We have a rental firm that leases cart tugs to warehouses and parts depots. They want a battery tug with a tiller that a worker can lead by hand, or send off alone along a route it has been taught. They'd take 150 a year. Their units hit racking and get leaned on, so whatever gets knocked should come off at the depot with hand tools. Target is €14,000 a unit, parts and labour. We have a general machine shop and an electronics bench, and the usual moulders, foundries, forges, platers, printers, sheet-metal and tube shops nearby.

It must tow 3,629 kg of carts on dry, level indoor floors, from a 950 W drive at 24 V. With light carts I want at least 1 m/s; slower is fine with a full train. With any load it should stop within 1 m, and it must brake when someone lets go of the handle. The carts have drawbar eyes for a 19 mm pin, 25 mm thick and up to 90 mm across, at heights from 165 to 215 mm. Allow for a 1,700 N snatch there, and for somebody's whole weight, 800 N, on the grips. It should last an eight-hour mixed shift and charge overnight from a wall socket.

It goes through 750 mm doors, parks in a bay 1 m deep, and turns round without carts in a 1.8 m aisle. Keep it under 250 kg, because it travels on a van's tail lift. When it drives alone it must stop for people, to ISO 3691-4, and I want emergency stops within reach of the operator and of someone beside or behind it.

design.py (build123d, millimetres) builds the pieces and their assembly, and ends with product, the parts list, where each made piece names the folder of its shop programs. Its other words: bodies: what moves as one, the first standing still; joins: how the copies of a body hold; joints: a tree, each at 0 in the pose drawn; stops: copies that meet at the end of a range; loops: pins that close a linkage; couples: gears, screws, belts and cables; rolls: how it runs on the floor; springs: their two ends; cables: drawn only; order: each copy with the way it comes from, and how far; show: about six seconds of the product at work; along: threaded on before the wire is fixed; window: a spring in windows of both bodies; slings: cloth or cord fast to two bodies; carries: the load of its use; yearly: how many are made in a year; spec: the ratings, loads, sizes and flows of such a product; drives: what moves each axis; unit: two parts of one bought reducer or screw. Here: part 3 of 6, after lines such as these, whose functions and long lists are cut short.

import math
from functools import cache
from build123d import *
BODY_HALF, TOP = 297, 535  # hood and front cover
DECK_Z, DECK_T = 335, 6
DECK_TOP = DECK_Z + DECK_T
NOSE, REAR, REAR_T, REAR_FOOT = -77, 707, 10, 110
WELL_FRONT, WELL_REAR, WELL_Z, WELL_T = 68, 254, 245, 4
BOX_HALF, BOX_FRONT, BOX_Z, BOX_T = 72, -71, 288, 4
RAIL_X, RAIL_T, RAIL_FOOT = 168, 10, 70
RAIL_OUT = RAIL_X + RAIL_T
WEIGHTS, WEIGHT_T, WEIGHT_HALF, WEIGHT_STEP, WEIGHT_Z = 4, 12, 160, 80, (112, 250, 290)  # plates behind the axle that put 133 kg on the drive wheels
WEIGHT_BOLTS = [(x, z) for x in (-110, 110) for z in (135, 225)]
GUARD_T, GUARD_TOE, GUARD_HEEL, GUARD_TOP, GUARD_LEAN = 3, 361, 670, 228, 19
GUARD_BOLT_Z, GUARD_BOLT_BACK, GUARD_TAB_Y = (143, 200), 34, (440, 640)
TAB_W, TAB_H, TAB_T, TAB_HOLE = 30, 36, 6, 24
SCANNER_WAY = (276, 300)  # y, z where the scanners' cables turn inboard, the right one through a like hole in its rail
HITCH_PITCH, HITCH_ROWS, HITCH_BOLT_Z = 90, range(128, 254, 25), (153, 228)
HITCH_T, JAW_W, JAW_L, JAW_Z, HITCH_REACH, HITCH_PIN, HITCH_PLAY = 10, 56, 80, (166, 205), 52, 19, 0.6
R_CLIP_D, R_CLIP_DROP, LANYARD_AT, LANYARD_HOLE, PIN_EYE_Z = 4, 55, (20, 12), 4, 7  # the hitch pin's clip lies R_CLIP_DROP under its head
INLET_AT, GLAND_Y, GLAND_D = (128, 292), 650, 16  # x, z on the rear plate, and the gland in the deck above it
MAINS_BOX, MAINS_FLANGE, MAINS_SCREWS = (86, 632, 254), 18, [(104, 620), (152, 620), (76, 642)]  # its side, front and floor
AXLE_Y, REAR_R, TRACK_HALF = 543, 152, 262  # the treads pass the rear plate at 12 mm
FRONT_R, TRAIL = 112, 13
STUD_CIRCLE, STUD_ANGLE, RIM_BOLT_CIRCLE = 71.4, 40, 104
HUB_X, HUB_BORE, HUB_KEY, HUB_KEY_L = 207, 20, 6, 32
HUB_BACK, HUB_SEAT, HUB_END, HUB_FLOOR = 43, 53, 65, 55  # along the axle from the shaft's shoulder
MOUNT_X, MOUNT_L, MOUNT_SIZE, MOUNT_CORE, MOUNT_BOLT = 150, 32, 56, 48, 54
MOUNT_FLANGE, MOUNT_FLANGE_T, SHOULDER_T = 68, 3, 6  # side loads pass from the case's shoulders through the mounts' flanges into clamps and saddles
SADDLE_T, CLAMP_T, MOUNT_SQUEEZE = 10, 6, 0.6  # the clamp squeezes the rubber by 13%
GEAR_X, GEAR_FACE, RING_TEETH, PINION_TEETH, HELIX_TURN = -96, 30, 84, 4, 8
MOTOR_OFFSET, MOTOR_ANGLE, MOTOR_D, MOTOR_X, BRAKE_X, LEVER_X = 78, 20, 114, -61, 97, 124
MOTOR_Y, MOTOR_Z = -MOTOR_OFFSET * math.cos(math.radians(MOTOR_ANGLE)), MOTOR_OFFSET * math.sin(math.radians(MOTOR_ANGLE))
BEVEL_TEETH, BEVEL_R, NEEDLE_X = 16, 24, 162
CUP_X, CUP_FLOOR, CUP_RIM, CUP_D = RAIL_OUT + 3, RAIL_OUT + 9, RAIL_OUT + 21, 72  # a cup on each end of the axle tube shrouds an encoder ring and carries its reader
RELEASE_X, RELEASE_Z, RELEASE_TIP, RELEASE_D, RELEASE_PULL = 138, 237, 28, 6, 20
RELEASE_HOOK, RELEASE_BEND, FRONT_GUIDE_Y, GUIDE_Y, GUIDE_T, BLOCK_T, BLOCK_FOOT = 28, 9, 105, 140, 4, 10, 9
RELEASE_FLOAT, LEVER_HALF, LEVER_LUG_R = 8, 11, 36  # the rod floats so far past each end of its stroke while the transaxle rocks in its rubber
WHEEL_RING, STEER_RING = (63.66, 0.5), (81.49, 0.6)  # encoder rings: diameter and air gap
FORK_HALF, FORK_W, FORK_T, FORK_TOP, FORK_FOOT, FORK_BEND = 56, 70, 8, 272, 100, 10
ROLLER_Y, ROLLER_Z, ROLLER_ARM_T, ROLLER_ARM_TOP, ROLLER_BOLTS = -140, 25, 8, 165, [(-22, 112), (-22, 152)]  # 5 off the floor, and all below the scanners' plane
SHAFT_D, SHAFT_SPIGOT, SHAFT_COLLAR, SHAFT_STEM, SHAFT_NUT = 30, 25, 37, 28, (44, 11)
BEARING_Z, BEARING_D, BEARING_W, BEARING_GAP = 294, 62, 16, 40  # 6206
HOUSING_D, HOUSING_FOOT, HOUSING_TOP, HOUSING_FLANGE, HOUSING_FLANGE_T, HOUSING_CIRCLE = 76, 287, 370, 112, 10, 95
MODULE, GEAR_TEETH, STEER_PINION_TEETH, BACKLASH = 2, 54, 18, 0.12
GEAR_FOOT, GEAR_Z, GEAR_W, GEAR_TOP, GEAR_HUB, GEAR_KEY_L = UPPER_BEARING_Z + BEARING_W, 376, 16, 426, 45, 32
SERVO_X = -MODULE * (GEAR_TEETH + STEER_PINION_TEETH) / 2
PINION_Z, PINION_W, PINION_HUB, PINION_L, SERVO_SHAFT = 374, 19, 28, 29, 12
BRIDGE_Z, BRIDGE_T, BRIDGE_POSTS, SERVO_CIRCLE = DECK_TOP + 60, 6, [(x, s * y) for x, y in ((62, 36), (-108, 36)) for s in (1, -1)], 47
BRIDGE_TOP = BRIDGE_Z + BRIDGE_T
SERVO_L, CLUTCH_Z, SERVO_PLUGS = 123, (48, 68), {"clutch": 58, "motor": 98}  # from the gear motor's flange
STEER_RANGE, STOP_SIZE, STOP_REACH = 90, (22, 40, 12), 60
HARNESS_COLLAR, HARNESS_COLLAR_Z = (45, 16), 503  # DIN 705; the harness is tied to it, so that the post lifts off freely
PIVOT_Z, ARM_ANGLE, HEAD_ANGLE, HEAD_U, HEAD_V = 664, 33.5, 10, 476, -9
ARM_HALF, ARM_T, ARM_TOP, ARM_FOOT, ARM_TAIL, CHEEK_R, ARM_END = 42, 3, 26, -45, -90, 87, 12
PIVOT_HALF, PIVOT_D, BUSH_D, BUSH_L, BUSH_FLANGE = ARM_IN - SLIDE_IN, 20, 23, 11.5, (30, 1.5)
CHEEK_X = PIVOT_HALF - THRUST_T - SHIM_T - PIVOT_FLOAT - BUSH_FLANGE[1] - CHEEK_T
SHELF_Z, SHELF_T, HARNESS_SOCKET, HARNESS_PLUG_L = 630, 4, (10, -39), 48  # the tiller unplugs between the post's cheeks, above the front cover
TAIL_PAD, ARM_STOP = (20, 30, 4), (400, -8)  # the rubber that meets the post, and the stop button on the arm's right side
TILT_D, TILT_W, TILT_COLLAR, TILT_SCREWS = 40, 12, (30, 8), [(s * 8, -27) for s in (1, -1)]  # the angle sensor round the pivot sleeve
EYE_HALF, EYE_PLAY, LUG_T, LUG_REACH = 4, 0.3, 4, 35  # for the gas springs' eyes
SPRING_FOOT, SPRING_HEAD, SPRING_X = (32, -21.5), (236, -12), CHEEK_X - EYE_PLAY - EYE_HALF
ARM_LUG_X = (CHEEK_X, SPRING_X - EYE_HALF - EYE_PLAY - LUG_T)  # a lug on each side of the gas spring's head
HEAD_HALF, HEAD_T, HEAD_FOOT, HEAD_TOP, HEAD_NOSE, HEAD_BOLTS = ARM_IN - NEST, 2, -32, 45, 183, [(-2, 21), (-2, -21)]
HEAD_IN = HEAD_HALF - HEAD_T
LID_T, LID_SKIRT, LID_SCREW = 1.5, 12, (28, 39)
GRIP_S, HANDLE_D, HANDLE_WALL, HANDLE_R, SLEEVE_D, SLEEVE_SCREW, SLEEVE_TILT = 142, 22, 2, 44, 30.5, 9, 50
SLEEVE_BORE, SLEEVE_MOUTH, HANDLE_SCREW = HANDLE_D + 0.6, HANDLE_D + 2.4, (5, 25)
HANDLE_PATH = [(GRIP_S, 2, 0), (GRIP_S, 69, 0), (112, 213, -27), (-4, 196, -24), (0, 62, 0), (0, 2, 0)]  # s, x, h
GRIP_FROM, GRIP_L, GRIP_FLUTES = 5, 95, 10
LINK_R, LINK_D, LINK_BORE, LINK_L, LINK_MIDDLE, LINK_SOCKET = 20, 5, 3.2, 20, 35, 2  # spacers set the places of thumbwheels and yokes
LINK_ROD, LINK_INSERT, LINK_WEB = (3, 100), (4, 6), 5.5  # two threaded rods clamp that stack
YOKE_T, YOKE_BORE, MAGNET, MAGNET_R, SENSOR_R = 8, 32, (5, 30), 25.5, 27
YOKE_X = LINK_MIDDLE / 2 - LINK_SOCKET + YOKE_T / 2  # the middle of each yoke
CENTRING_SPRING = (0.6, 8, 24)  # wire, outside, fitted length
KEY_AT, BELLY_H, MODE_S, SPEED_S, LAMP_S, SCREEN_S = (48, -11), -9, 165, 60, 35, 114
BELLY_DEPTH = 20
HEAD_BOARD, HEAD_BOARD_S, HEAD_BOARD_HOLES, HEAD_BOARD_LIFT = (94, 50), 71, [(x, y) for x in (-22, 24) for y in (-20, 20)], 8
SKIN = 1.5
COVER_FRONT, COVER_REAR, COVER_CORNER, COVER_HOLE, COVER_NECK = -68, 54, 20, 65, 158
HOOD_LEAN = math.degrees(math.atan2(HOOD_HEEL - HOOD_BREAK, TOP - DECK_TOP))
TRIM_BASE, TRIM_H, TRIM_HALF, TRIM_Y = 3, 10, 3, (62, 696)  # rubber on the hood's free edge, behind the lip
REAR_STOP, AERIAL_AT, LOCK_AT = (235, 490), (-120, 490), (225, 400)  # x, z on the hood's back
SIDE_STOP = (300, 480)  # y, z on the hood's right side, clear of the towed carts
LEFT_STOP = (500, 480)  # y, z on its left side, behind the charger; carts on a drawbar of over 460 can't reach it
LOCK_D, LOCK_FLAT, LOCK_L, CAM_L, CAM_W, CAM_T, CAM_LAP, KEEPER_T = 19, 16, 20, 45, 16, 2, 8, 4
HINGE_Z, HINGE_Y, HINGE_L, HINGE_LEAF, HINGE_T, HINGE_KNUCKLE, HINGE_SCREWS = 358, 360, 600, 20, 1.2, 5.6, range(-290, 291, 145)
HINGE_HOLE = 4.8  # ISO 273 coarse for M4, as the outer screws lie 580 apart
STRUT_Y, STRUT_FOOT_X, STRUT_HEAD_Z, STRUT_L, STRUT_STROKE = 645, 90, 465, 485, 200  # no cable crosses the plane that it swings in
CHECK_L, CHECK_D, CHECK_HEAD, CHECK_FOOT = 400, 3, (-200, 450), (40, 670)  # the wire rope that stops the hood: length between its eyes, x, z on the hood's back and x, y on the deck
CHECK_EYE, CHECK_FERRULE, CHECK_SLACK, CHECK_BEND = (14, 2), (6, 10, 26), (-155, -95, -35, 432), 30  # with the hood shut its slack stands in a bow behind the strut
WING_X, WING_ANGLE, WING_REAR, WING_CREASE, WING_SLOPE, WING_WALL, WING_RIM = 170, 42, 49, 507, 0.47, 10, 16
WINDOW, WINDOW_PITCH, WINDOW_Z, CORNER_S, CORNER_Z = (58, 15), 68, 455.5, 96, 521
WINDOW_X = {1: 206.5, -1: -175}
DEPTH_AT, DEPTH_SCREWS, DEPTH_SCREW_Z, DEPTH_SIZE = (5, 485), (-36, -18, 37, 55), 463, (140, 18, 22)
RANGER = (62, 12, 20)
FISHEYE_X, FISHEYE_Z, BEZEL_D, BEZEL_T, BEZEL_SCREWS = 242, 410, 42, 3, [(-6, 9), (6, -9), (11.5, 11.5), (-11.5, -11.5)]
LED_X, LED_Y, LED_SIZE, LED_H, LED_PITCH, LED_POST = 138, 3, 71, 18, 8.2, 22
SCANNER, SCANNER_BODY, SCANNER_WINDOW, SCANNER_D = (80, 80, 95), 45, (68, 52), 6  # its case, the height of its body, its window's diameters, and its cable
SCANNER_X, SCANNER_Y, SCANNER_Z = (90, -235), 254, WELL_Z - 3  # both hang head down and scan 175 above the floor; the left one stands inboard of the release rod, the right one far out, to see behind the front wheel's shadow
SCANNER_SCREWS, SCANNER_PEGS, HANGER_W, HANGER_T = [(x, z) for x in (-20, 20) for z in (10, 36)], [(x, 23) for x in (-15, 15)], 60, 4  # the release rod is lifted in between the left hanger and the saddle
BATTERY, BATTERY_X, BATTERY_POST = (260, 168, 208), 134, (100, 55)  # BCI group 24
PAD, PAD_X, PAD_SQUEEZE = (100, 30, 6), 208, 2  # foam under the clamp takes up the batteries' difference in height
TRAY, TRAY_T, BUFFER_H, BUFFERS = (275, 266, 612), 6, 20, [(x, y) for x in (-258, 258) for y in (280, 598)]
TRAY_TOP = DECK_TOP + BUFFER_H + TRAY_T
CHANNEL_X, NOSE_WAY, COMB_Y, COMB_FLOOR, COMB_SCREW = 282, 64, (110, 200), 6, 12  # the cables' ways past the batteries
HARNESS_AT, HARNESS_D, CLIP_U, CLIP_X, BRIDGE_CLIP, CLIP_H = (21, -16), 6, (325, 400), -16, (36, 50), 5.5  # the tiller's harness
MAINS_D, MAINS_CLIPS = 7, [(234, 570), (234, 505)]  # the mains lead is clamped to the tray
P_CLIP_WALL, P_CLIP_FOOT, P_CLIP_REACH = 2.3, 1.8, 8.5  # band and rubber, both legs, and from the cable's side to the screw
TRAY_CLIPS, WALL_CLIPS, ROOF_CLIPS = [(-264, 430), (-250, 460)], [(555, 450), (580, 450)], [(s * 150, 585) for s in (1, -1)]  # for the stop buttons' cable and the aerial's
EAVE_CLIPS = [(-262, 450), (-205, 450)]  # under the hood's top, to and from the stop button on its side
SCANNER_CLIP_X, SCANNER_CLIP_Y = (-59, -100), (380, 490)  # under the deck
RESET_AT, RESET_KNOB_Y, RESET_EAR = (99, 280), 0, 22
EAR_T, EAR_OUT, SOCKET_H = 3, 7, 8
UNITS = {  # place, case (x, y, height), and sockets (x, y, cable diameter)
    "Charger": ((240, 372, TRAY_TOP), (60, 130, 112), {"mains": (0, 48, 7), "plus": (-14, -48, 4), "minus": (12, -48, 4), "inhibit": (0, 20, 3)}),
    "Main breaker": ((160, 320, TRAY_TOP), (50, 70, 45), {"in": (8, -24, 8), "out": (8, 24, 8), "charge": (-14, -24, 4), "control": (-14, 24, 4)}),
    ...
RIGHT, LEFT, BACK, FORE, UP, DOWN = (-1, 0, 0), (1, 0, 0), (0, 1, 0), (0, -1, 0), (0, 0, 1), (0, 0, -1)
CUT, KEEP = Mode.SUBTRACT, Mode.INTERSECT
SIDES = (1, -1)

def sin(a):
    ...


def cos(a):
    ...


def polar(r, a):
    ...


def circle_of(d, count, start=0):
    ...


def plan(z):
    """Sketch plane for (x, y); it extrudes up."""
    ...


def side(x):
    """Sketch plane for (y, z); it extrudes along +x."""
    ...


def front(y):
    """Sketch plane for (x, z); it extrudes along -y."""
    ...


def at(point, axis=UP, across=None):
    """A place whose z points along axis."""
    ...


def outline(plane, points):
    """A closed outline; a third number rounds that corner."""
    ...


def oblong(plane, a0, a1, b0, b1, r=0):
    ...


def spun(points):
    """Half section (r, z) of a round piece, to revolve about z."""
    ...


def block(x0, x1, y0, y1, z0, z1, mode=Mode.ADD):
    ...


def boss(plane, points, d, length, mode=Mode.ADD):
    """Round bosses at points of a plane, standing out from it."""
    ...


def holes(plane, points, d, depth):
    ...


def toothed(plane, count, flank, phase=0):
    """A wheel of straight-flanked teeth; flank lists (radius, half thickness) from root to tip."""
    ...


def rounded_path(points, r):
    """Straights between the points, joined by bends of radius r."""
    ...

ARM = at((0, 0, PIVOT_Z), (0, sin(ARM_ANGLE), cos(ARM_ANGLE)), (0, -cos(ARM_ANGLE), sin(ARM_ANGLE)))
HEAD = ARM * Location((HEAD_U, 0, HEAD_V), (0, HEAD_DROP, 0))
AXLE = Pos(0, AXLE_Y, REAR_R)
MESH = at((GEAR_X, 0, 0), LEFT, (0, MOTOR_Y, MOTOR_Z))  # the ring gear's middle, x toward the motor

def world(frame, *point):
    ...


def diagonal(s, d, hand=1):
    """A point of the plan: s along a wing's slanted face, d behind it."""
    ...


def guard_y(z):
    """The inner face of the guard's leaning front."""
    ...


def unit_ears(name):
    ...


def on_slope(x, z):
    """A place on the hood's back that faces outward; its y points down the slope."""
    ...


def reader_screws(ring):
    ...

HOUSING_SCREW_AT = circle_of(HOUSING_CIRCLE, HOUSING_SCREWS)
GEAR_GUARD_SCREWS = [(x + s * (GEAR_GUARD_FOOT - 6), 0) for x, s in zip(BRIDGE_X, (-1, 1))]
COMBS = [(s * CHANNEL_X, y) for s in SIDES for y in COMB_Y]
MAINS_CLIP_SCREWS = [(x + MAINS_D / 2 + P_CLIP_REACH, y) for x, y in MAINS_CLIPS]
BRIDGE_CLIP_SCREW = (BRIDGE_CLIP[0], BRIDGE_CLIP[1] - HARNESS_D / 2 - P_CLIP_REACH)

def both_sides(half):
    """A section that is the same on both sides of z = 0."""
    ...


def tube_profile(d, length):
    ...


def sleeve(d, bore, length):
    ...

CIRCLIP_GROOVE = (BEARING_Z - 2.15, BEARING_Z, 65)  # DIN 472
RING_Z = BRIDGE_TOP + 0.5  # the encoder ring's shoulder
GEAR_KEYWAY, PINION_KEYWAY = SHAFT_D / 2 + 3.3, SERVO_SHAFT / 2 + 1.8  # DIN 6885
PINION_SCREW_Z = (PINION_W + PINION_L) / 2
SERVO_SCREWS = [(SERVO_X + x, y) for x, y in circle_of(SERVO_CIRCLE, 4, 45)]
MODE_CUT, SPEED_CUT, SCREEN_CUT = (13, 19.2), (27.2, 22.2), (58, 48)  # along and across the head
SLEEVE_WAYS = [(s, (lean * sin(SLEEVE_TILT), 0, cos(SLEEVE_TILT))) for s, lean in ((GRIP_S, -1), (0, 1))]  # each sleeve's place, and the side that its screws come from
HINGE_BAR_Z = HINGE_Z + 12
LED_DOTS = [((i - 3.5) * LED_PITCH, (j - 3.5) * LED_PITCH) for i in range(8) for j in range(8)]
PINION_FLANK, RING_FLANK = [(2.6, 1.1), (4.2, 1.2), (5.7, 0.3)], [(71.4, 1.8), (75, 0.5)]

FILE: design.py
LEVER_REACH = RELEASE_Z - REAR_R - MOTOR_Z
LEVER_SWING = math.degrees(math.atan2(RELEASE_PULL, LEVER_REACH))


def make_traction_brake():
    """Two lugs end its lever's swing, so the release does not lean on the chassis."""
    length, aside = LEVER_X - BRAKE_X, math.degrees(math.asin((LEVER_HALF + 3.05) / LEVER_LUG_R))
    with BuildPart() as brake:
        revolve(spun([(8, 0), (45, 0), (45, length - 2), (43, length), (5, length), (5, length + 3.2), (8, length + 3.2), (8, length + 5), (0, length + 5), (0, 7.3), (37, 7.3), (37, 2), (8, 2)]), Axis.Z)
        block(-8, 8, 40, 52, 6, 20)  # the release switch and the socket
        boss(plan(length), [polar(LEVER_LUG_R, 135 + a) for a in (-aside, LEVER_SWING + aside)], 6, 4)
    return brake.part


def make_brake_lever():
    slot = RELEASE_D / 2 + 0.1
    with BuildPart() as lever:
        extrude(oblong(plan(0.1), -LEVER_HALF, LEVER_REACH + 14, -LEVER_HALF, LEVER_HALF, 4), 3)
        holes(plan(0), [(0, 0)], 10.1, 4)
        block(LEVER_REACH - RELEASE_D / 2 - RELEASE_FLOAT, LEVER_REACH + 15, -slot, slot, 0, 4, CUT)
    return lever.part


def make_ring_gear():
    """The spiders' cross pin stands in its window, and the half shafts end in the pin's block."""
    half, turn = GEAR_FACE / 2, HELIX_TURN / 2 * RING_TEETH / 360
    with BuildPart() as gear:
        loft([toothed(plan(s * half), RING_TEETH, RING_FLANK, 0.5 + s * turn) for s in (-1, 1)], ruled=True)
        boss(plan(-19), [(0, 0)], 90, 38)
        extrude(oblong(plan(-19), -30.1, 30.1, -29, 29, 3), 38, mode=CUT)
        boss(side(-31), [(0, 0)], 10, 62)
        block(-14, 14, -10, 10, -14, 14)
        for s in SIDES:
            holes(plan(s * 14), [(0, 0)], 14.1, -s * 9)
        holes(plan(-19), circle_of(116, 6), 16, 38)
    return gear.part


def bevel_gear(bore):
    """A mitre gear whose pitch cone has its tip at the origin."""
    r, m, inner = BEVEL_R, 2 * BEVEL_R / BEVEL_TEETH, 0.7
    rise = lambda h: (r + h * m * cos(45), r - h * m * sin(45))
    back = [(rise(h)[0], s * w * m, rise(h)[1]) for s in (-1, 1) for h, w in ((-1.4, 0.72), (0, 0.62), (0.75, 0.28))[::-s]]
    tooth = Solid.make_loft([Wire.make_polygon([Vector(p) * f for p in back]) for f in (inner, 1)], True)
    with BuildPart() as gear:
        root = rise(-1.1)
        revolve(spun([(bore / 2, 30), (root[0] - 3, 30), (root[0] + 0.4, root[1] + 0.5), (root[0] * (inner - 0.02), root[1] * (inner - 0.02)), (bore / 2, root[1] * (inner - 0.02))]), Axis.Z)
        add([tooth.rotate(Axis.Z, 360 * k / BEVEL_TEETH) for k in range(BEVEL_TEETH)])
    return gear.part


def make_side_gear():
    return bevel_gear(20)


def make_spider_gear():
    return bevel_gear(10.1)


HUB_KEY_Z, HUB_KEY_FLOOR = 20, HUB_BORE / 2 - 3.5


def half_shaft(length):
    """From the hub's shoulder inward to the ring gear's middle, which lies length away."""
    r, end = HUB_BORE / 2 - 0.01, HUB_FLOOR - 0.5
    with BuildPart() as shaft:
        revolve(spun([(0, 5.5 - length), (7, 5.5 - length), (7, 14.1 - length), (10, 14.1 - length), (10, 30 - length), (12.5, 30 - length), (12.5, 0), (r, 0), (r, end - 1), (r - 1, end), (4, end), (4, end - 22), (0, end - 22)]), Axis.Z)
        with BuildSketch(side(HUB_KEY_FLOOR)):
            with Locations((0, HUB_KEY_Z)):
                SlotOverall(HUB_KEY_L, HUB_KEY, rotation=90)
        extrude(amount=5, mode=CUT)
    return shaft.part


def make_long_shaft():
    return half_shaft(HUB_X - GEAR_X)


def make_short_shaft():
    return half_shaft(HUB_X + GEAR_X)


def ring(d, bore, length):
    with BuildPart() as plain:
        boss(plan(0), [(0, 0)], d, length)
        holes(plan(0), [(0, 0)], bore, length)
    return plain.part


def make_needle_bearing():
    return ring(32, 25.06, 20)


def make_shaft_seal():
    return ring(32, 25, 5)


def make_axle_mount():
    with BuildPart() as mount:
        half = MOUNT_SIZE / 2 + MOUNT_SQUEEZE
        extrude(oblong(side(-MOUNT_L / 2), -half, half, -half, half, CLAMP_T + MOUNT_SQUEEZE), MOUNT_L)
        extrude(oblong(side(-MOUNT_L / 2), -MOUNT_FLANGE / 2, MOUNT_FLANGE / 2, -MOUNT_FLANGE / 2, MOUNT_FLANGE / 2, 12), -MOUNT_FLANGE_T)
        extrude(oblong(side(0), -MOUNT_CORE / 2, MOUNT_CORE / 2, -MOUNT_CORE / 2, MOUNT_CORE / 2, 3), MOUNT_L, both=True, mode=CUT)
    return mount.part


# ================================================================ bought: other units
def make_steering_motor():
    """Planetary box, clutch and brushless motor, with a socket for each of the last two; the flange is at z = 0 and the shaft points down."""
    seams = [p for z in CLUTCH_Z for p in ((28.5, z - 1), (27, z - 1), (27, z + 1), (28.5, z + 1))]
    with BuildPart() as motor:
        revolve(spun([(6.05, -3), (15, -3), (15, 0), (28.5, 0), *seams, (28.5, SERVO_L - 2), (26.5, SERVO_L), (0, SERVO_L), (0, 26.1), (11, 26.1), (11, 19.9), (6.05, 19.9)]), Axis.Z)
        holes(plan(0), circle_of(SERVO_CIRCLE, 4, 45), 5, 12)
        boss(side(-27), [(0, SERVO_PLUGS["motor"])], 14, -12)
        boss(side(-27), [(0, SERVO_PLUGS["clutch"])], 10, -9)
    return motor.part


SERVO_KEY_Z = PINION_Z - BRIDGE_TOP + 11


def make_steering_motor_shaft():
    with BuildPart() as shaft:
        boss(plan(20), [(0, 0)], SERVO_SHAFT - 0.02, PINION_Z - BRIDGE_TOP - 20)
        boss(plan(20), [(0, 0)], 21, 6)
        block(0, PINION_KEYWAY - 0.2, -1.99, 1.99, SERVO_KEY_Z - 10, SERVO_KEY_Z + 10)  # its key
    return shaft.part


def encoder_ring(d, bore, hub):
    with BuildPart() as wheel:
        revolve(spun([(bore / 2, 0), (d / 2, 0), (d / 2, 10), (hub / 2, 10), (hub / 2, 18), (bore / 2, 18)]), Axis.Z)
        holes(side(0), [(0, 14)], 4, hub)
        holes(front(0), [(0, 14)], 4, -hub)
    return wheel.part


def make_wheel_encoder_ring():
    return encoder_ring(WHEEL_RING[0], 25, 39)


def make_steering_encoder_ring():
    return encoder_ring(STEER_RING[0], GEAR_HUB, GEAR_HUB + 16)


def encoder_reader(size):
    """Drawn about its ring's axis; slots set the air gap."""
    face = size[0] / 2 + size[1]
    with BuildPart() as reader:
        extrude(oblong(plan(0), face, face + 25, -17.5, 17.5, 1.5), 10)
        for width, depth in ((3.4, 10), (5.8, 3.2)):
            with BuildSketch(plan(10)):
                with Locations(*reader_screws(size)):
                    SlotCenterToCenter(2, width)
            extrude(amount=-depth, mode=CUT)
        boss(side(face + 25), [(0, 5)], 6.9, 4)
    return reader.part


def gas_eye():
    boss(plan(-4), [(0, 0)], 15, 8)
    block(0, 18, -5, 5, -4, 4)
    holes(plan(-4), [(0, 0)], 8.1, 8)


def gas_tube(length, stroke):
    """The tube of an 8/18 gas spring, from its eye along +x."""
    body = length - stroke - 38
    with BuildPart() as tube:
        gas_eye()
        boss(side(18), [(0, 0)], 18, body)
        holes(side(24), [(0, 0)], 15.1, body - 18)
        holes(side(24), [(0, 0)], 8.1, body)
    return tube.part


def gas_rod(stroke):
    with BuildPart() as rod:
        gas_eye()
        boss(side(18), [(0, 0)], 8, stroke + 14)
        boss(side(stroke + 32), [(0, 0)], 15, 8)  # the piston
    return rod.part


CHECK_EYES = [on_slope(*CHECK_HEAD) * at((0, 0, -SKIN), DOWN, BACK), at((*CHECK_FOOT, DECK_TOP), UP, RIGHT)]  # the rope leaves each along its x


def make_check_cable():
    """A wire rope with a swaged eye on each end, drawn slack, as it lies in the shut hood."""
    (across, t), (ferrule, start, end), (right, crown, left, top) = CHECK_EYE, CHECK_FERRULE, CHECK_SLACK
    head, foot = (world(eye, end, 0, ferrule / 2) for eye in CHECK_EYES)
    heel = world(CHECK_EYES[0], end + (head[2] - foot[2]) / cos(HOOD_LEAN), 0, ferrule / 2)
    with BuildPart() as rope:
        with BuildSketch(Plane(CHECK_EYES[0] * at((end, 0, ferrule / 2), LEFT))):
            Circle(CHECK_D / 2)
        sweep(path=rounded_path([head, heel, (right, heel[1], foot[2]), (crown, foot[1], top), (left, *foot[1:]), foot], CHECK_BEND))
        for eye in CHECK_EYES:
            extrude(oblong(Plane(eye), -across / 2, start + 4, -across / 2, across / 2, across / 2 - 1), t)
            boss(Plane(eye * at((start, 0, ferrule / 2), LEFT)), [(0, 0)], ferrule - 0.2, end - start)
            holes(Plane(eye), [(0, 0)], 6.6, t)
    return rope.part


def grooved_pin(grip):
    """A headed 8 mm pin for a DIN 6799 clip of size 6."""
    length = round(grip + 2.6)
    with BuildPart() as pin:
        revolve(spun([(0, 2.5), (6, 2.5), (6, 0), (3.98, 0), (3.98, -grip), (3, -grip), (3, -grip - 0.75), (3.98, -grip - 0.75), (3.98, 0.6 - length), (3.4, -length), (0, -length)]), Axis.Z)
    return pin.part


def make_e_clip():
    with BuildPart() as clip:
        boss(plan(0), [(0, 0)], 12, 0.7)
        holes(plan(0), [(0, 0)], 6, 0.7)
        block(0, 7, -2.65, 2.65, 0, 0.7, CUT)
    return clip.part


def hinge_leaf(way):
    """A leaf of the piano hinge: the pin lies along y at the origin, the leaf's back at x = half the knuckle."""
    r, rolls = HINGE_KNUCKLE / 2, 15
    pitch = HINGE_L / rolls
    with BuildPart() as leaf:
        block(r - HINGE_T, r, -HINGE_L / 2, HINGE_L / 2, way * (r + 0.2), way * HINGE_LEAF)
        for k in range(way > 0, rolls, 2):
            y0, y1 = -HINGE_L / 2 + k * pitch + 0.1 * (way > 0), -HINGE_L / 2 + (k + 1) * pitch - 0.1 * (way > 0)
            boss(front(y1), [(0, 0)], HINGE_KNUCKLE, y1 - y0)
            block(r - HINGE_T, r - 0.01, y0, y1, 0, way * (r + 0.2))
        boss(front(HINGE_L / 2), [(0, 0)], 3.3 if way > 0 else 3.2, HINGE_L, CUT if way > 0 else Mode.ADD)
        holes(side(0), [(y, HINGE_BAR_Z - HINGE_Z if way > 0 else -11) for y in HINGE_SCREWS], HINGE_HOLE, r)
    return leaf.part


def make_battery():
    length, width, height = BATTERY
    with BuildPart() as battery:
        extrude(oblong(plan(0), -length / 2, length / 2, -width / 2, width / 2, 6), height)
        boss(plan(height), [(s * BATTERY_POST[0], BATTERY_POST[1]) for s in SIDES], 22, 12)  # posts under their boots
    return battery.part


def make_battery_pad():
    with BuildPart() as pad:
        extrude(oblong(plan(0), -PAD[0] / 2, PAD[0] / 2, -PAD[1] / 2, PAD[1] / 2), -PAD[2])
    return pad.part


def make_unit(name):
    """A cased unit with a flange for its screws and its sockets on top."""
    _, (length, width, height), sockets = UNITS[name]
    with BuildPart() as unit:
        extrude(oblong(plan(0), -length / 2, length / 2, -width / 2 - 2 * EAR_OUT, width / 2 + 2 * EAR_OUT, 4), EAR_T)
        extrude(oblong(plan(0), -length / 2, length / 2, -width / 2, width / 2, 4), height)
        holes(plan(0), unit_ears(name), 4.5, EAR_T)
        if name == "Computer":  # cooling fins
            for x in range(-64, 49, 8):
                block(x - 2.5, x + 2.5, -58, 58, height - 14, height, CUT)
        if name == "Traction controller":
            for x in range(4, 66, 8):
                block(x - 2.5, x + 2.5, -22, 48, height - 10, height, CUT)
        if name == "Main breaker":  # its toggle
            block(-7, 7, -4, 4, height, height + 14)
        if name == "Horn":
            holes(plan(height), [(0, 7)], 22, -4)
        for x, y, d in sockets.values():
            boss(plan(height), [(x, y)], d + 6, SOCKET_H)
    return unit.part


def make_reset_breaker():
    reach = WELL_FRONT - RESET_KNOB_Y
    with BuildPart() as breaker:
        block(-18, 18, -15, 15, 0, 24)
        block(-8, 8, -RESET_EAR - 6, RESET_EAR + 6, 0, EAR_T)
        holes(plan(0), [(0, s * RESET_EAR) for s in SIDES], 4.5, EAR_T)
        boss(plan(24), [(0, 0)], 5, reach - 24)
        with Locations((0, 0, reach)):
            Sphere(6.5)
    return breaker.part


def make_tilt_sensor():
    """A housing round the pivot sleeve, with a recess for the rotor, a lug for two screws and a socket in front."""
    with BuildPart() as housing:
        boss(plan(0), [(0, 0)], TILT_D, TILT_W)
        extrude(oblong(plan(0), -14, 14, TILT_SCREWS[0][1] - 6, 0, 4), TILT_W)
        boss(side(0), [(0, TILT_W / 2)], 8, -TILT_D / 2 - 4)
        holes(plan(4), [(0, 0)], TILT_COLLAR[0] + 0.2, TILT_W - 6)
        holes(plan(0), [(0, 0)], BUSH_D + 1.2, TILT_W)
        holes(plan(0), TILT_SCREWS, 4, 9)
    return housing.part


def make_tilt_rotor():
    """It runs in its housing, clear of the sleeve. Its fork is open along the axis, so the arm turns it but can't push it sideways."""
    (d, length), bore, neck, collar = TILT_COLLAR, PIVOT_D / 2 + 0.3, BUSH_D / 2 + 0.5, TILT_W + 0.5
    with BuildPart() as rotor:
        revolve(spun([(bore, 4.1), (d / 2, 4.1), (d / 2, TILT_W - 2.1), (neck, TILT_W - 2.1), (neck, collar), (d / 2, collar), (d / 2, collar + length), (bore, collar + length)]), Axis.Z)
        for s in SIDES:
            block(s * 2.03, s * 6, neck, ARM_TOP - ARM_T - 1.5, collar, collar + length)
    return rotor.part


def make_tail_pad():
    length, width, t = TAIL_PAD
    with BuildPart() as pad:
        block(0, length, -width / 2, width / 2, -t, 0)
    return pad.part


def make_edge_trim():
    with BuildPart() as trim:
        extrude(outline(front(TRIM_Y[1]), [(-TRIM_HALF, 0, 2), (TRIM_HALF, 0, 2), (TRIM_HALF, TRIM_H), (-TRIM_HALF, TRIM_H)]), TRIM_Y[1] - TRIM_Y[0])
        block(-SKIN / 2, SKIN / 2, *TRIM_Y, TRIM_BASE, TRIM_H, CUT)
    return trim.part


def make_lock_barrel():
    with BuildPart() as barrel:
        boss(plan(0), [(0, 0)], LOCK_D, -LOCK_L)
        block(-LOCK_D, LOCK_D, -LOCK_FLAT / 2, LOCK_FLAT / 2, -LOCK_L, 0, KEEP)
        revolve(spun([(0, 0), (11.5, 0), (11.5, 1.5), (10.5, 2.5), (0, 2.5)]), Axis.Z)
        holes(plan(2.5), [(0, 0)], 13.1, -LOCK_L - 2.5)
    return barrel.part


def make_lock_plug():
    with BuildPart() as plug:
        boss(plan(2.5), [(0, 0)], 13, -LOCK_L - 2.7)
        block(-3.5, 3.5, -3.5, 3.5, -LOCK_L - 0.2 - CAM_T, -LOCK_L)  # the square that drives the cam
        block(-1.15, 1.15, -3.9, 3.9, -14, 2.5, CUT)  # keyway
    return plug.part


def make_lock_cam():
    """Drawn with the screw that holds it on the plug."""
    with BuildPart() as cam:
        extrude(outline(plan(0), both_sides([(-CAM_W / 2, CAM_W / 2, CAM_W / 2 - 0.5), (CAM_L, CAM_W / 2, 3)])), CAM_T, dir=DOWN)
        block(-3.5, 3.5, -3.5, 3.5, -CAM_T, 0, CUT)
        boss(plan(-CAM_T), [(0, 0)], 12, -3.5)
    return cam.part


def make_aerial():
    with BuildPart() as aerial:
        revolve(spun([(0, 16), (22, 15, 6), (25, 0), (8, 0), (8, -14), (0, -14)]), Axis.Z)
    return aerial.part


def make_harness_socket():
    with BuildPart() as shell:
        revolve(spun([(0, 14), (6, 14), (6, 4), (10, 4), (10, 0), (8, 0), (8, -13), (0, -13)]), Axis.Z)
    return shell.part


def make_harness_plug():
    """Slim enough to pass between the steering shaft and the front cover's grommet."""
    with BuildPart() as plug:
        revolve(spun([(0, 14), (6, 14), (6, 6), (7.25, 6), (7.25, 19), (6.5, 19), (6.5, HARNESS_PLUG_L - 10), (4.5, HARNESS_PLUG_L), (0, HARNESS_PLUG_L)]), Axis.Z)
    return plug.part


def make_harness_collar():
    d, width = HARNESS_COLLAR
    with BuildPart() as collar:
        add(sleeve(d, SHAFT_STEM, width))
        holes(side(0), [(0, width / 2)], 8, d)
    return collar.part


def make_mains_gland():
    with BuildPart() as gland:
        hexagon(20, 0, 4)
        revolve(spun([(0, -15), (GLAND_D / 2, -15), (GLAND_D / 2, 8), (10, 8), (10, 24, 5), (0, 24)]), Axis.Z)
        holes(plan(-15), [(0, 0)], MAINS_D, 39)
    return gland.part


def p_clip(d):
    """Band and rubber are drawn as one, closed round a cable along y."""
    middle, screw = d / 2 + P_CLIP_WALL, d / 2 + P_CLIP_REACH
    with BuildPart() as clip:
        boss(front(6), [(0, middle)], 2 * middle, 12)
        extrude(outline(plan(0), [(-2, -6), (screw + 6, -6, 4.8), (screw + 6, 6, 4.8), (-2, 6)]), P_CLIP_FOOT)
        holes(front(6), [(0, middle)], d, 12)
        holes(plan(0), [(screw, 0)], 5.3, P_CLIP_FOOT)
    return clip.part


R_CLIP_LOOP = (-32, 9.6)  # the middle of its loop


def make_hitch_clip():
    """The straight leg lies on x in the pin's cross hole; the other leg springs round the pin."""
    (back, loop), grip, bend = R_CLIP_LOOP, (HITCH_PIN + R_CLIP_D) / 2, 2 * R_CLIP_D
    waist = Vector(polar(grip + bend, 139))
    with BuildPart() as clip:
        with BuildLine() as wire:
            Line((34, 0), (back, 0))
            eye = TangentArc((back, 0), Vector(back, loop) + (waist - Vector(back, loop)).normalized() * loop, tangent=(-1, 0))
            neck = TangentArc(eye @ 1, polar(grip + 0.05, 139), tangent=eye % 1)
            seat = TangentArc(neck @ 1, polar(grip + 0.05, 41), tangent=neck % 1)
            TangentArc(seat @ 1, (21, 8), tangent=seat % 1)
        with BuildSketch(side(34)):
            Circle(R_CLIP_D / 2)
        sweep(path=wire.line)
    return clip.part


def make_stop_button():
    with BuildPart() as button:
        revolve(spun([(0, 39), (20, 37, 6), (20, 22), (11, 20), (11, 11), (14.75, 11), (14.75, 0), (11, 0), (11, -52), (0, -52)]), Axis.Z)
    return button.part


def make_inlet():
    with BuildPart() as inlet:
        revolve(spun([(0, 14), (27, 14, 4), (27, 4), (31, 3), (31, 0), (20, 0), (20, -42), (0, -42)]), Axis.Z)
    return inlet.part


def make_belly_button():
    with BuildPart() as button:
        revolve(spun([(0, 16), (8, 16, 20), (20, 11, 5), (20, 4), (14, 3), (14, 0), (11, 0), (11, -10), (10, -10), (10, -BELLY_DEPTH), (0, -BELLY_DEPTH)]), Axis.Z)
    return button.part


KEY_BLADE, KEY_EYE = 22, 21


def make_key_switch():
    with BuildPart() as switch:
        revolve(spun([(0, 4), (10, 4), (11.5, 2), (11.5, 0), (9.5, 0), (9.5, -30), (0, -30)]), Axis.Z)
        block(-1, 1, -4, 4, -KEY_BLADE, 4, CUT)
    return switch.part


def make_key():
    with BuildPart() as key:
        extrude(outline(side(-1), [(-4, -KEY_BLADE), (4, -KEY_BLADE), (4, 6), (11, 8, 3), (11, KEY_EYE + 4, 7), (-11, KEY_EYE + 4, 7), (-11, 8, 3), (-4, 6)]), 2)
        holes(side(-1), [(0, KEY_EYE)], 4.5, 2)
    return key.part


def wire_ring(d, wire):
    with BuildPart() as hoop:
        Torus((d - wire) / 2, wire / 2)
    return hoop.part


def panel_nut(thread, across, height):
    with BuildPart() as nut:
        with BuildSketch():
            RegularPolygon(across / 2, 6, major_radius=False)
            Circle(thread / 2, mode=CUT)
        extrude(amount=height)
    return nut.part


def rocker(cut, depth):
    """A snap-in rocker switch for a cut-out in the lid."""
    a, b = cut[0] / 2, cut[1] / 2
    with BuildPart() as switch:
        block(0.1 - a, a - 0.1, 0.1 - b, b - 0.1, -depth, 0)
        extrude(oblong(plan(0), -a - 1.5, a + 1.5, -b - 1.5, b + 1.5, 1), 2)
        extrude(outline(front(b - 2), [(1 - a, 2), (a - 1, 2), (a - 1, 2.5), (0, 3.2), (1 - a, 6)]), 2 * b - 4)
        extrude(outline(front(b / 2), [(-a - 0.3, -LID_T), (a + 0.3, -LID_T), (a - 0.2, -LID_T - 5), (0.2 - a, -LID_T - 5)]), b)  # its catches
    return switch.part


def make_screen():
    a, b = SCREEN_CUT[0] / 2, SCREEN_CUT[1] / 2
    with BuildPart() as screen:
        block(0.1 - a, a - 0.1, 0.1 - b, b - 0.1, -11, 0)
        extrude(oblong(plan(0), -a - 3, a + 3, -b - 3, b + 3, 2), 1)
    return screen.part


def make_lamp():
    with BuildPart() as lamp:
        revolve(spun([(0, 5), (3, 5, 2), (3, 2), (5, 2), (5, 0), (4, 0), (4, -LID_T), (4.45, -LID_T), (4, -LID_T - 4), (4, -14), (0, -14)]), Axis.Z)
    return lamp.part


def make_grip():
    ribs = [p for z in range(6, GRIP_L - 14, 9) for p in ((14.2, z), (15.2, z + 1.5), (15.2, z + 6), (14.2, z + 7.5))]
    with BuildPart() as grip:
        revolve(spun([(HANDLE_D / 2 - 0.3, 0), (14.2, 0), *ribs, (14.2, GRIP_L - 8), (21, GRIP_L - 6, 1.5), (21, GRIP_L, 2), (HANDLE_D / 2 - 0.3, GRIP_L)]), Axis.Z)
        with BuildSketch(plan(5)):
            with PolarLocations(15.3, GRIP_FLUTES):
                Rectangle(2, 2)
        extrude(amount=GRIP_L - 14, mode=CUT)
    return grip.part


def make_ranger():
    length, depth, height = RANGER
    with BuildPart() as module:
        block(-length / 2, length / 2, 0, depth, -height / 2, height / 2)
        holes(front(0), [(9, 0)], 4, -1.5)
        boss(front(depth), [(0, 0)], 8, -3)
    return module.part


def make_depth_camera():
    length, depth, height = DEPTH_SIZE
    with BuildPart() as camera:
        block(-length / 2, length / 2, 0, depth, -height / 2, height / 2)
        holes(front(0), [(x, 0) for x in (-50, -20, 20, 50)], 6, -1)
        boss(front(depth), [(55, 0)], 8, -3)
    return camera.part


def make_fisheye():
    with BuildPart() as camera:
        extrude(oblong(plan(0), -16, 16, -16, 16, 3), -20)
        revolve(spun([(0, 0), (6, 0), (6, SKIN + BEZEL_T, 2), (0, SKIN + BEZEL_T + 1)]), Axis.Z)
        holes(plan(0), BEZEL_SCREWS, 2.5, -7)
    return camera.part


def make_side_sensor():
    with BuildPart() as sensor:
        revolve(spun([(0, 0.4), (4, 0.4), (4, 1), (6.8, 1), (6.8, 0), (5.85, 0), (5.85, -SKIN), (6.35, -SKIN), (5.85, -SKIN - 4), (5.85, -22), (0, -22)]), Axis.Z)
    return sensor.part


SCANNER_GLAND = (0, SCANNER_WAY[0] - SCANNER_Y, -10)


def make_safety_scanner():
    """Its base lies on z = 0 and it looks along -y, 135 degrees to each side, 67 from the base; two pegs on its back find the hanger's holes."""
    (width, depth, height), (root, tip) = SCANNER, SCANNER_WINDOW
    with BuildPart() as scanner:
        extrude(oblong(plan(0), -width / 2, width / 2, -depth / 2, depth / 2, 6), SCANNER_BODY)
        revolve(spun([(0, SCANNER_BODY), (root / 2, SCANNER_BODY), (tip / 2, height, 8), (0, height)]), Axis.Z)
        boss(plan(0), [SCANNER_GLAND[:2]], SCANNER_D + 6, SCANNER_GLAND[2])
        holes(front(depth / 2), SCANNER_SCREWS, 5, 10)
        with Locations(*[at((x, depth / 2, z), BACK) for x, z in SCANNER_PEGS]):
            add(dowel(4, 3))
    return scanner.part


def make_led_matrix():
    half, face = LED_SIZE / 2 - 2.1, LED_H - 1.5
    with BuildPart() as matrix:
        block(-half, half, -half, half, face - 6, face)
        boss(plan(face), LED_DOTS, 7.4, 1.5)
        boss(plan(0), [(s * LED_POST, 0) for s in SIDES], 7, face - 6)
        holes(plan(0), [(s * LED_POST, 0) for s in SIDES], 3, 9)
        boss(plan(2), [(0, 0)], 9, face - 8)
    return matrix.part


def make_ball_knob():
    with BuildPart() as knob:
        with Locations((0, 0, 12.5)):
            Sphere(15)
        block(-20, 20, -20, 20, -5, 0, CUT)
        holes(plan(0), [(0, 0)], RELEASE_D, 12)
    return knob.part


RING_PIN_GRIP = 35

def make_ring_pin():
    with BuildPart() as pin:
        revolve(spun([(0, 10), (3.4, 10), (4, 9.4), (4, 2.5), (6, 2.5), (6, 0), (4, 0), (4, -RING_PIN_GRIP - 7.5), (3, -RING_PIN_GRIP - 8.5), (0, -RING_PIN_GRIP - 8.5)]), Axis.Z)
        holes(side(-5), [(0, 6.5)], 3.6, 10)
        with Locations((0, 3.15, -RING_PIN_GRIP - 0.8)):
            Sphere(1.5)
    return pin.part


def make_harness_tie():
    """Drawn closed round the shaft's collar and the harness, which lies on +x."""
    r, t, apart = HARNESS_COLLAR[0] / 2, 1.3, math.hypot(*HARNESS_AT)
    lean = math.degrees(math.acos((r - HARNESS_D / 2) / apart))
    with BuildPart() as tie:
        for grow, mode in ((t, Mode.ADD), (0, CUT)):
            (x0, y0), (x1, y1) = polar(r + grow, lean), polar(HARNESS_D / 2 + grow, lean)
            boss(plan(0), [(0, 0)], 2 * (r + grow), 4.8, mode)
            boss(plan(0), [(apart, 0)], HARNESS_D + 2 * grow, 4.8, mode)
            extrude(outline(plan(0), both_sides([(x0, y0), (apart + x1, y1)])), 4.8, dir=UP, mode=mode)
        block(-r - 5.6, -r - 0.5, -4, 4, -1.4, 6.2)
    return tie.part


def make_cable_clip():
    with BuildPart() as clip:
        extrude(oblong(plan(0), -9.5, 9.5, -9.5, 9.5, 2), 2)
        block(-4, 4, -5, 5, 2, CLIP_H + 4.5)
        holes(side(-4), [(0, CLIP_H)], HARNESS_D + 0.1, 8)
        block(-4, 4, -2, 2, CLIP_H, CLIP_H + 4.5, CUT)
    return clip.part


def make_buffer():
    with BuildPart() as buffer:
        boss(plan(0), [(0, 0)], 20, BUFFER_H)
        boss(plan(0), [(0, 0)], 6, -18)
        holes(plan(BUFFER_H), [(0, 0)], 6, -8)
    return buffer.part


def grommet(d, t):
    with BuildPart() as rubber:
        revolve(spun([(d / 2 - 2, -2), (d / 2, -2), (d / 2 + 1, -0.6), (d / 2 + 1, 0), (d / 2, 0), (d / 2, t), (d / 2 + 2, t), (d / 2 + 2, t + 2), (d / 2 - 2, t + 2)]), Axis.Z)
    return rubber.part


def make_post_grommet():
    r = COVER_HOLE / 2
    with BuildPart() as rubber:
        revolve(spun([(r - 1.5, -1), (r + 1.5, -1), (r + 1.5, 0), (r, 0), (r, SKIN), (r + 1.5, SKIN), (r + 1.5, SKIN + 1), (r - 1.5, SKIN + 1)]), Axis.Z)
    return rubber.part


# ================================================================ bought: standard parts
ACROSS = {3: 5.5, 4: 7, 5: 8, 6: 10, 8: 13, 10: 16, 12: 18}  # spanner sizes


def hexagon(across, z0, z1):
    """A hexagon with turned corners."""
    r = across / 2
    with BuildSketch(plan(z0)) as flats:
        RegularPolygon(r, 6, major_radius=False)
    extrude(flats.sketch, z1 - z0)
    revolve(spun([(0, z0), (r * 1.2, z0), (r * 1.2, z1 - r * 0.15), (r * 0.94, z1), (0, z1)]), Axis.Z, mode=KEEP)


def hex_bolt(d, length):
    with BuildPart() as bolt:
        hexagon(ACROSS[d], 0, {6: 4, 8: 5.3, 10: 6.4, 12: 7.5}[d])
        boss(plan(0), [(0, 0)], d, -length)
    return bolt.part


def hex_socket(across, z, depth):
    with BuildSketch(plan(z)) as socket:
        RegularPolygon(across / 2, 6, major_radius=False)
    extrude(socket.sketch, -depth, mode=CUT)


def socket_screw(d, length):
    with BuildPart() as screw:
        boss(plan(0), [(0, 0)], {3: 5.5, 4: 7, 5: 8.5, 6: 10, 8: 13}[d], d)
        boss(plan(0), [(0, 0)], d, -length)
        hex_socket(0.8 * d, d, d / 2)
    return screw.part


def button_screw(d, length):
    r, h = {2.5: 2.35, 3: 2.85, 4: 3.8, 5: 4.75, 6: 5.25, 8: 7}[d], 0.55 * d
    with BuildPart() as screw:
        revolve(spun([(0, -length), (d / 2, -length), (d / 2, 0), (r, 0), (r, 0.2 * h), (0.8 * r, 0.7 * h), (0.45 * r, h), (0, h)]), Axis.Z)
        hex_socket(0.6 * d, h, 0.6 * h)
    return screw.part


def tapping_screw(length):
    with BuildPart() as screw:
        revolve(spun([(0, -length), (0.3, -length), (1.45, 2.3 - length), (1.45, 0), (2.75, 0), (2.75, 1.4), (1.8, 2.4), (0, 2.4)]), Axis.Z)
        block(-1.4, 1.4, -0.3, 0.3, 1.2, 2.4, CUT)
        block(-0.3, 0.3, -1.4, 1.4, 1.2, 2.4, CUT)
    return screw.part


def set_screw(d, length):
    with BuildPart() as screw:
        revolve(spun([(0, 0), (d / 2, 0), (d / 2, 0.6 - length), (d / 2 - 0.6, -length), (0, -length)]), Axis.Z)
        hex_socket(d / 2, 0, 2)
    return screw.part


def lock_nut(d):
    steel, whole = {3: (2.4, 4), 4: (3.2, 5), 6: (5.2, 7), 8: (6.8, 9.2), 10: (8.4, 11.4), 12: (10.8, 14.4)}[d]
    with BuildPart() as nut:
        hexagon(ACROSS[d], 0, steel)
        revolve(spun([(0, steel), (0.47 * ACROSS[d], steel), (0.47 * ACROSS[d], whole - 1), (0.4 * ACROSS[d], whole), (0, whole)]), Axis.Z)
        holes(plan(0), [(0, 0)], d, whole)
    return nut.part


def make_shaft_nut():
    d, height = SHAFT_NUT
    with BuildPart() as nut:
        revolve(spun([(SHAFT_D / 2, 0), (d / 2 - 3, 0), (d / 2, 1.5), (d / 2, height - 4), (d / 2 - 3, height - 4), (d / 2 - 3, height), (SHAFT_D / 2, height)]), Axis.Z)
        with PolarLocations(d / 2, 4):
            Box(4, 5, 2 * height, mode=CUT)
    return nut.part


def clinch_nut(d):
    shank, body, height = {3: (2.1, 3.15, 1.5), 6: (4.35, 5.5, 4)}[d]
    with BuildPart() as nut:
        revolve(spun([(d / 2, -0.9), (shank, -0.9), (shank, 0), (body, 0), (body, height), (d / 2, height)]), Axis.Z)
    return nut.part


def standoff(d, length, stud=0):
    with BuildPart() as post:
        with BuildSketch():
            RegularPolygon(ACROSS[d] / 2, 6, major_radius=False)
        extrude(amount=length)
        holes(plan(length), [(0, 0)], d, -min(length - 2 * bool(stud), 2.5 * d))
        if stud:
            boss(plan(0), [(0, 0)], d, -stud)
        else:
            holes(plan(0), [(0, 0)], d, min(length, 2.5 * d))
    return post.part


def parallel_key(width, height, length):
    with BuildPart() as key:
        with BuildSketch():
            SlotOverall(length, width)
        extrude(amount=height)
    return key.part


def dowel(d, length):
    with BuildPart() as pin:
        revolve(spun([(0, 0), *tube_profile(d, length), (0, length)]), Axis.Z)
    return pin.part


def make_circlip():
    with BuildPart() as clip:
        boss(plan(0), [(0, 0)], CIRCLIP_GROOVE[2], 2)
        holes(plan(0), [(0, -1)], 56, 2)
        block(-4.5, 4.5, -BEARING_D, 0, 0, 2, CUT)
    return clip.part


def make_pivot_bush():
    d, t = BUSH_FLANGE
    with BuildPart() as bush:
        revolve(spun([(PIVOT_D / 2, t), (d / 2, t), (d / 2, 0), (BUSH_D / 2, 0), (BUSH_D / 2, t - BUSH_L), (PIVOT_D / 2, t - BUSH_L)]), Axis.Z)
    return bush.part


def make_link_insert():
    d, length = LINK_INSERT
    with BuildPart() as insert:
        revolve(spun([(LINK_ROD[0] / 2, 0), (d / 2, 0), (d / 2, -length), (LINK_ROD[0] / 2, -length)]), Axis.Z)
    return insert.part


def make_link_rod():
    d, length = LINK_ROD
    with BuildPart() as rod:
        boss(plan(0), [(0, 0)], d, -length)
    return rod.part


def make_magnet():
    return dowel(*MAGNET)


# ================================================================ where the copies stand
def across_x(x, y, z, hand, across=None):
    """A place on one side of the vehicle that faces outward."""
    return at((hand * x, y, z), (hand, 0, 0), across)


def on_links(x, hand=1):
    """A place on each of the throttle's two rods that faces outward."""
    return [HEAD * at((GRIP_S, hand * x, s * LINK_R), (0, hand, 0), LEFT) for s in SIDES]


def spring_ends(foot, head):
    """Places of a gas spring's rod and tube, and the line between them."""
    line = Vector(head) - Vector(foot)
    pin = LEFT if abs(line.X) < 1e-6 else BACK
    return at(foot, pin, line), at(head, pin, -line), tuple(line.normalized())


REAR_FACE, COVER_IN, LID_TOP, LID_POST_L = REAR + REAR_T, COVER_FRONT + SKIN, HEAD_TOP + LID_T, HEAD_TOP - HEAD_FOOT - HEAD_T
MOTOR_AXIS = (0, AXLE_Y + MOTOR_Y, REAR_R + MOTOR_Z)
CARRIER = AXLE * MESH
HUBS = [across_x(HUB_X, AXLE_Y, REAR_R, s, (0, -s, 0)) for s in SIDES]
REAR_WHEELS = [across_x(TRACK_HALF, AXLE_Y, REAR_R, s, (0, s, 0)) for s in SIDES]
WHEEL_RINGS = [across_x(CUP_FLOOR + 1, AXLE_Y, REAR_R, s, DOWN) for s in SIDES]
STEERING_RING = Location((0, 0, RING_Z), (0, 0, -135))
READERS = [across_x(CUP_FLOOR, AXLE_Y, REAR_R, s, UP) for s in SIDES] + [Pos(0, 0, BRIDGE_TOP)]
FRONT_WHEEL = at((0, TRAIL, FRONT_R), LEFT, DOWN)
PINION = Location((SERVO_X, 0, PINION_Z), (0, 0, 180 / STEER_PINION_TEETH))
MOUNTS = [AXLE * Location((s * MOUNT_X, 0, 0), (0, 0, 90 - 90 * s)) for s in SIDES]
BLOCK_Y = GUIDE_Y + GUIDE_T + RELEASE_FLOAT + RELEASE_PULL + BLOCK_T
ROD_BLOCK = at((RELEASE_X, BLOCK_Y, RELEASE_Z), FORE, LEFT)
JAW_Y = REAR_FACE + HITCH_T
HITCH = Pos(0, JAW_Y + HITCH_REACH + HITCH_PLAY / 2, JAW_Z[1] + HITCH_T)
HOOD_LOCK, AERIAL = on_slope(*LOCK_AT), on_slope(*AERIAL_AT)
STOP_PLACES = [on_slope(*REAR_STOP), across_x(BODY_HALF, *SIDE_STOP, -1, BACK), ARM * at((ARM_STOP[0], -ARM_HALF, ARM_STOP[1]), FORE, LEFT), across_x(BODY_HALF, *LEFT_STOP, 1, BACK)]
TILT = at((-CHEEK_X, 0, PIVOT_Z), LEFT, BACK)
TILLER_SOCKET = at((*HARNESS_SOCKET, SHELF_Z), DOWN)
HARNESS_COLLAR_AT = at((0, 0, HARNESS_COLLAR_Z), UP, FORE)
GLAND = Pos(INLET_AT[0], GLAND_Y, DECK_TOP)
WEIGHT_FRONT = REAR - WEIGHTS * WEIGHT_T
CABLE_CLIPS = [*(ARM * at((u, CLIP_X, ARM_TOP - ARM_T), DOWN, LEFT) for u in CLIP_U), *(at((x, y, TRAY_TOP), UP, BACK) for x, y in TRAY_CLIPS),
               *(at((SKIN - BODY_HALF, y, z), LEFT, UP) for y, z in WALL_CLIPS), *(at((x, y, TOP - SKIN), DOWN, LEFT) for x, y in ROOF_CLIPS),
               *(at((x, y, TOP - SKIN), DOWN, BACK) for x, y in EAVE_CLIPS), *(at((x, y, DECK_Z), DOWN, BACK) for x in SCANNER_CLIP_X for y in SCANNER_CLIP_Y)]
SCANNERS = [at((x, SCANNER_Y, SCANNER_Z), DOWN, RIGHT) for x in SCANNER_X]
HANGERS = [at((x, SCANNER_Y + SCANNER[1] / 2, SCANNER_Z), BACK, LEFT) for x in SCANNER_X]
STOPS = [Pos(0, STOP_REACH - STOP_SIZE[1] / 2, FORK_TOP), *(Pos(s * (STOP_REACH - STOP_SIZE[0] / 2), -sum(STOP_SIZE[:2]) / 2 - 0.1, BOX_Z - STOP_SIZE[2]) for s in SIDES)]
SLEEVES = [HEAD * at((s, -HEAD_IN, 0), BACK, out) for s, out in SLEEVE_WAYS]
HANDLE_SCREW_TIP = math.sqrt((HANDLE_D / 2 - HANDLE_WALL) ** 2 - (HANDLE_SCREW[0] / 2 - 0.6) ** 2)
GRIP_WAY = (Vector(HANDLE_PATH[2]) - Vector(HANDLE_PATH[1])).normalized()
GRIP_START = Vector(HANDLE_PATH[1]) + GRIP_WAY * GRIP_FROM
MAGNET_YOKE, SPRING_YOKE = (HEAD * at((GRIP_S, x, 0), FORE, LEFT) for x in (YOKE_T / 2 - YOKE_X, YOKE_T / 2 + YOKE_X))
CAGE = HEAD * Pos(GRIP_S, YOKE_X, 0)
CAGE_LID = CAGE * Pos(0, 0, CENTRING_SPRING[2] / 2)
HEAD_BOARD_PLACE = HEAD * at((HEAD_BOARD_S, HEAD_BOARD_LIFT - HEAD_IN, 0), BACK, LEFT)
KEY_SWITCH = HEAD * at((KEY_AT[0], HEAD_HALF, KEY_AT[1]), BACK, LEFT)
KEY_BUNCH = HEAD * Location((KEY_AT[0], HEAD_HALF + KEY_EYE, KEY_AT[1]), (0, HEAD_ANGLE, 0))
KEY_RING, KEY_WIRE, PULL_RING, PULL_WIRE = 25, 1.2, 25, 1.8
BEZELS = [at((s * FISHEYE_X, COVER_FRONT, FISHEYE_Z), FORE, LEFT if s > 0 else UP) for s in SIDES]
HOLDERS = [Pos(WINDOW_X[s], COVER_IN, WINDOW_Z) for s in SIDES] + [Location((*diagonal(CORNER_S, WING_WALL, s), CORNER_Z), (0, 0, s * WING_ANGLE)) for s in SIDES]
RANGERS = [holder * Pos(s * WINDOW_PITCH / 2, 0, 0) for holder in HOLDERS for s in SIDES]
DEPTH_CAMERA = Pos(DEPTH_AT[0], COVER_IN, DEPTH_AT[1])
TILLER_FOOT, TILLER_HEAD = (world(ARM, u, SPRING_X, v) for u, v in (SPRING_FOOT, SPRING_HEAD))
TILLER_ROD, TILLER_TUBE, TILLER_LINE = spring_ends(TILLER_FOOT, TILLER_HEAD)
STRUT_FOOT, STRUT_HEAD = (STRUT_FOOT_X, STRUT_Y, DECK_TOP + LUG_REACH), (SKIN + LUG_REACH - BODY_HALF, STRUT_Y, STRUT_HEAD_Z)
STRUT_ROD, STRUT_TUBE, STRUT_LINE = spring_ends(STRUT_FOOT, STRUT_HEAD)
SHORT_GRIP, LONG_GRIP = (2 * EYE_HALF + lugs * (EYE_PLAY + LUG_T) + 0.1 for lugs in (1, 2))
SHORT_PINS = [at((x, y - EYE_HALF, z), FORE, UP) for x, y, z in (STRUT_FOOT, STRUT_HEAD)]
LONG_PINS = [at((TILLER_FOOT[0] - EYE_HALF, *TILLER_FOOT[1:]), RIGHT, BACK), ARM * at((SPRING_HEAD[0], ARM_LUG_X[1], SPRING_HEAD[1]), FORE, UP)]
CLIPS = [pin * Pos(0, 0, -grip - 0.72) for pins, grip in ((SHORT_PINS, SHORT_GRIP), (LONG_PINS, LONG_GRIP)) for pin in pins]
CLIPS[:2] = [clip * Rot(0, 0, 180) for clip in CLIPS[:2]]

# Screws and nuts by their use: the part's name and its places. Each goes in along its own axis.
# Machine screws without a nylon-insert nut get medium thread locker; the earth screws get a toothed ring terminal on bare metal, which is drawn as the wire's end
FASTENERS = {
    "Clamp bolt": ("ISO4017 M10x16", [at((s * MOUNT_X, AXLE_Y + k * MOUNT_BOLT, REAR_R + MOUNT_SIZE / 2 - CLAMP_T), DOWN) for s in SIDES for k in SIDES]),
    "Guard bolt": ("ISO4017 M6x10", [across_x(RAIL_OUT + GUARD_T, guard_y(z) + GUARD_BOLT_BACK, z, s) for s in SIDES for z in GUARD_BOLT_Z] + [at((s * (RAIL_X - TAB_HOLE), y, RAIL_FOOT - GUARD_T), DOWN) for s in SIDES for y in GUARD_TAB_Y]),
    "Hitch bolt": ("ISO4017 M10x20", [at((s * HITCH_PITCH / 2, REAR_FACE + HITCH_T, z), BACK) for s in SIDES for z in HITCH_BOLT_Z]),
    "Weight bolt": ("ISO4017 M10x60", [at((x, WEIGHT_FRONT - 2, z), FORE) for x, z in WEIGHT_BOLTS]),
    "Mains box screw": ("ISO4762 M4x8", [at((x, y, DECK_Z - SKIN), DOWN) for x, y in MAINS_SCREWS]),
    "Clip screw": ("ISO7380 M5x8", [Pos(*BRIDGE_CLIP_SCREW, BRIDGE_TOP + P_CLIP_FOOT), *(Pos(x, y, TRAY_TOP + P_CLIP_FOOT) for x, y in MAINS_CLIP_SCREWS)]),
    "Collar screw": ("ISO4026 M8x8", [HARNESS_COLLAR_AT * at((SHAFT_STEM / 2 - 0.03 + 8, 0, HARNESS_COLLAR[1] / 2), LEFT)]),
    "Reader screw": ("ISO4762 M3x12", [reader * Pos(x, y, 6.8) for reader, size in zip(READERS, (WHEEL_RING, WHEEL_RING, STEER_RING)) for x, y in reader_screws(size)]),
    "Ring screw": ("ISO4026 M4x6", [place * at((*polar(r + 6, a), 14), (*polar(1, a), 0)) for place, r in (*((p, 12.5) for p in WHEEL_RINGS), (STEERING_RING, GEAR_HUB / 2 - 0.01)) for a in (0, 90)]),
    "Wheel stud": ("ISO4017 M8x25", [hub * at((x, y, HUB_BACK), DOWN) for hub in HUBS for x, y in circle_of(STUD_CIRCLE, 4, STUD_ANGLE)]),
    "Wheel nut": ("ISO10511 M8", [hub * Pos(x, y, HUB_SEAT + 4) for hub in HUBS for x, y in circle_of(STUD_CIRCLE, 4, STUD_ANGLE)]),
    "Hub screw": ("ISO7380 M8x20", [hub * Pos(0, 0, HUB_FLOOR + 2) for hub in HUBS]),
    "Block screw": ("ISO4026 M4x6", [ROD_BLOCK * at((0, -RELEASE_D / 2 - 6, BLOCK_T / 2), FORE)]),
    "Housing screw": ("ISO4762 M6x16", [Pos(x, y, DECK_TOP + HOUSING_FLANGE_T) for x, y in HOUSING_SCREW_AT]),
    "Gear guard screw": ("ISO7380 M4x8", [Pos(x, y, DECK_TOP + SKIN) for x, y in GEAR_GUARD_SCREWS]),
    "Comb screw": ("ISO7380 M4x8", [Pos(x, y + COMB_SCREW, DECK_TOP + 3) for x, y in COMBS]),
    "Servo screw": ("ISO4762 M5x16", [at((x, y, BRIDGE_Z), DOWN) for x, y in SERVO_SCREWS]),
    "Pinion screw": ("ISO4026 M4x8", [PINION * at((0.01 - SERVO_SHAFT / 2 - 8, 0, PINION_SCREW_Z), RIGHT)]),
    "Bridge screw": ("ISO4762 M6x16", [Pos(x, y, BRIDGE_TOP) for x, y in BRIDGE_POSTS]),
    "Axle bolt": ("ISO4017 M10x130", [across_x(FORK_HALF + 2, TRAIL, FRONT_R, 1)]),
    "Axle nut": ("ISO10511 M10", [across_x(FORK_HALF + 2, TRAIL, FRONT_R, -1)]),
    "Roller arm bolt": ("ISO4017 M8x16", [across_x(FORK_HALF + ROLLER_ARM_T, y, z, s) for s in SIDES for y, z in ROLLER_BOLTS]),
    "Roller bolt": ("ISO4017 M10x150", [across_x(FORK_HALF + ROLLER_ARM_T + 2, ROLLER_Y, ROLLER_Z, 1)]),
    "Roller nut": ("ISO10511 M10", [across_x(FORK_HALF + ROLLER_ARM_T + 2, ROLLER_Y, ROLLER_Z, -1)]),
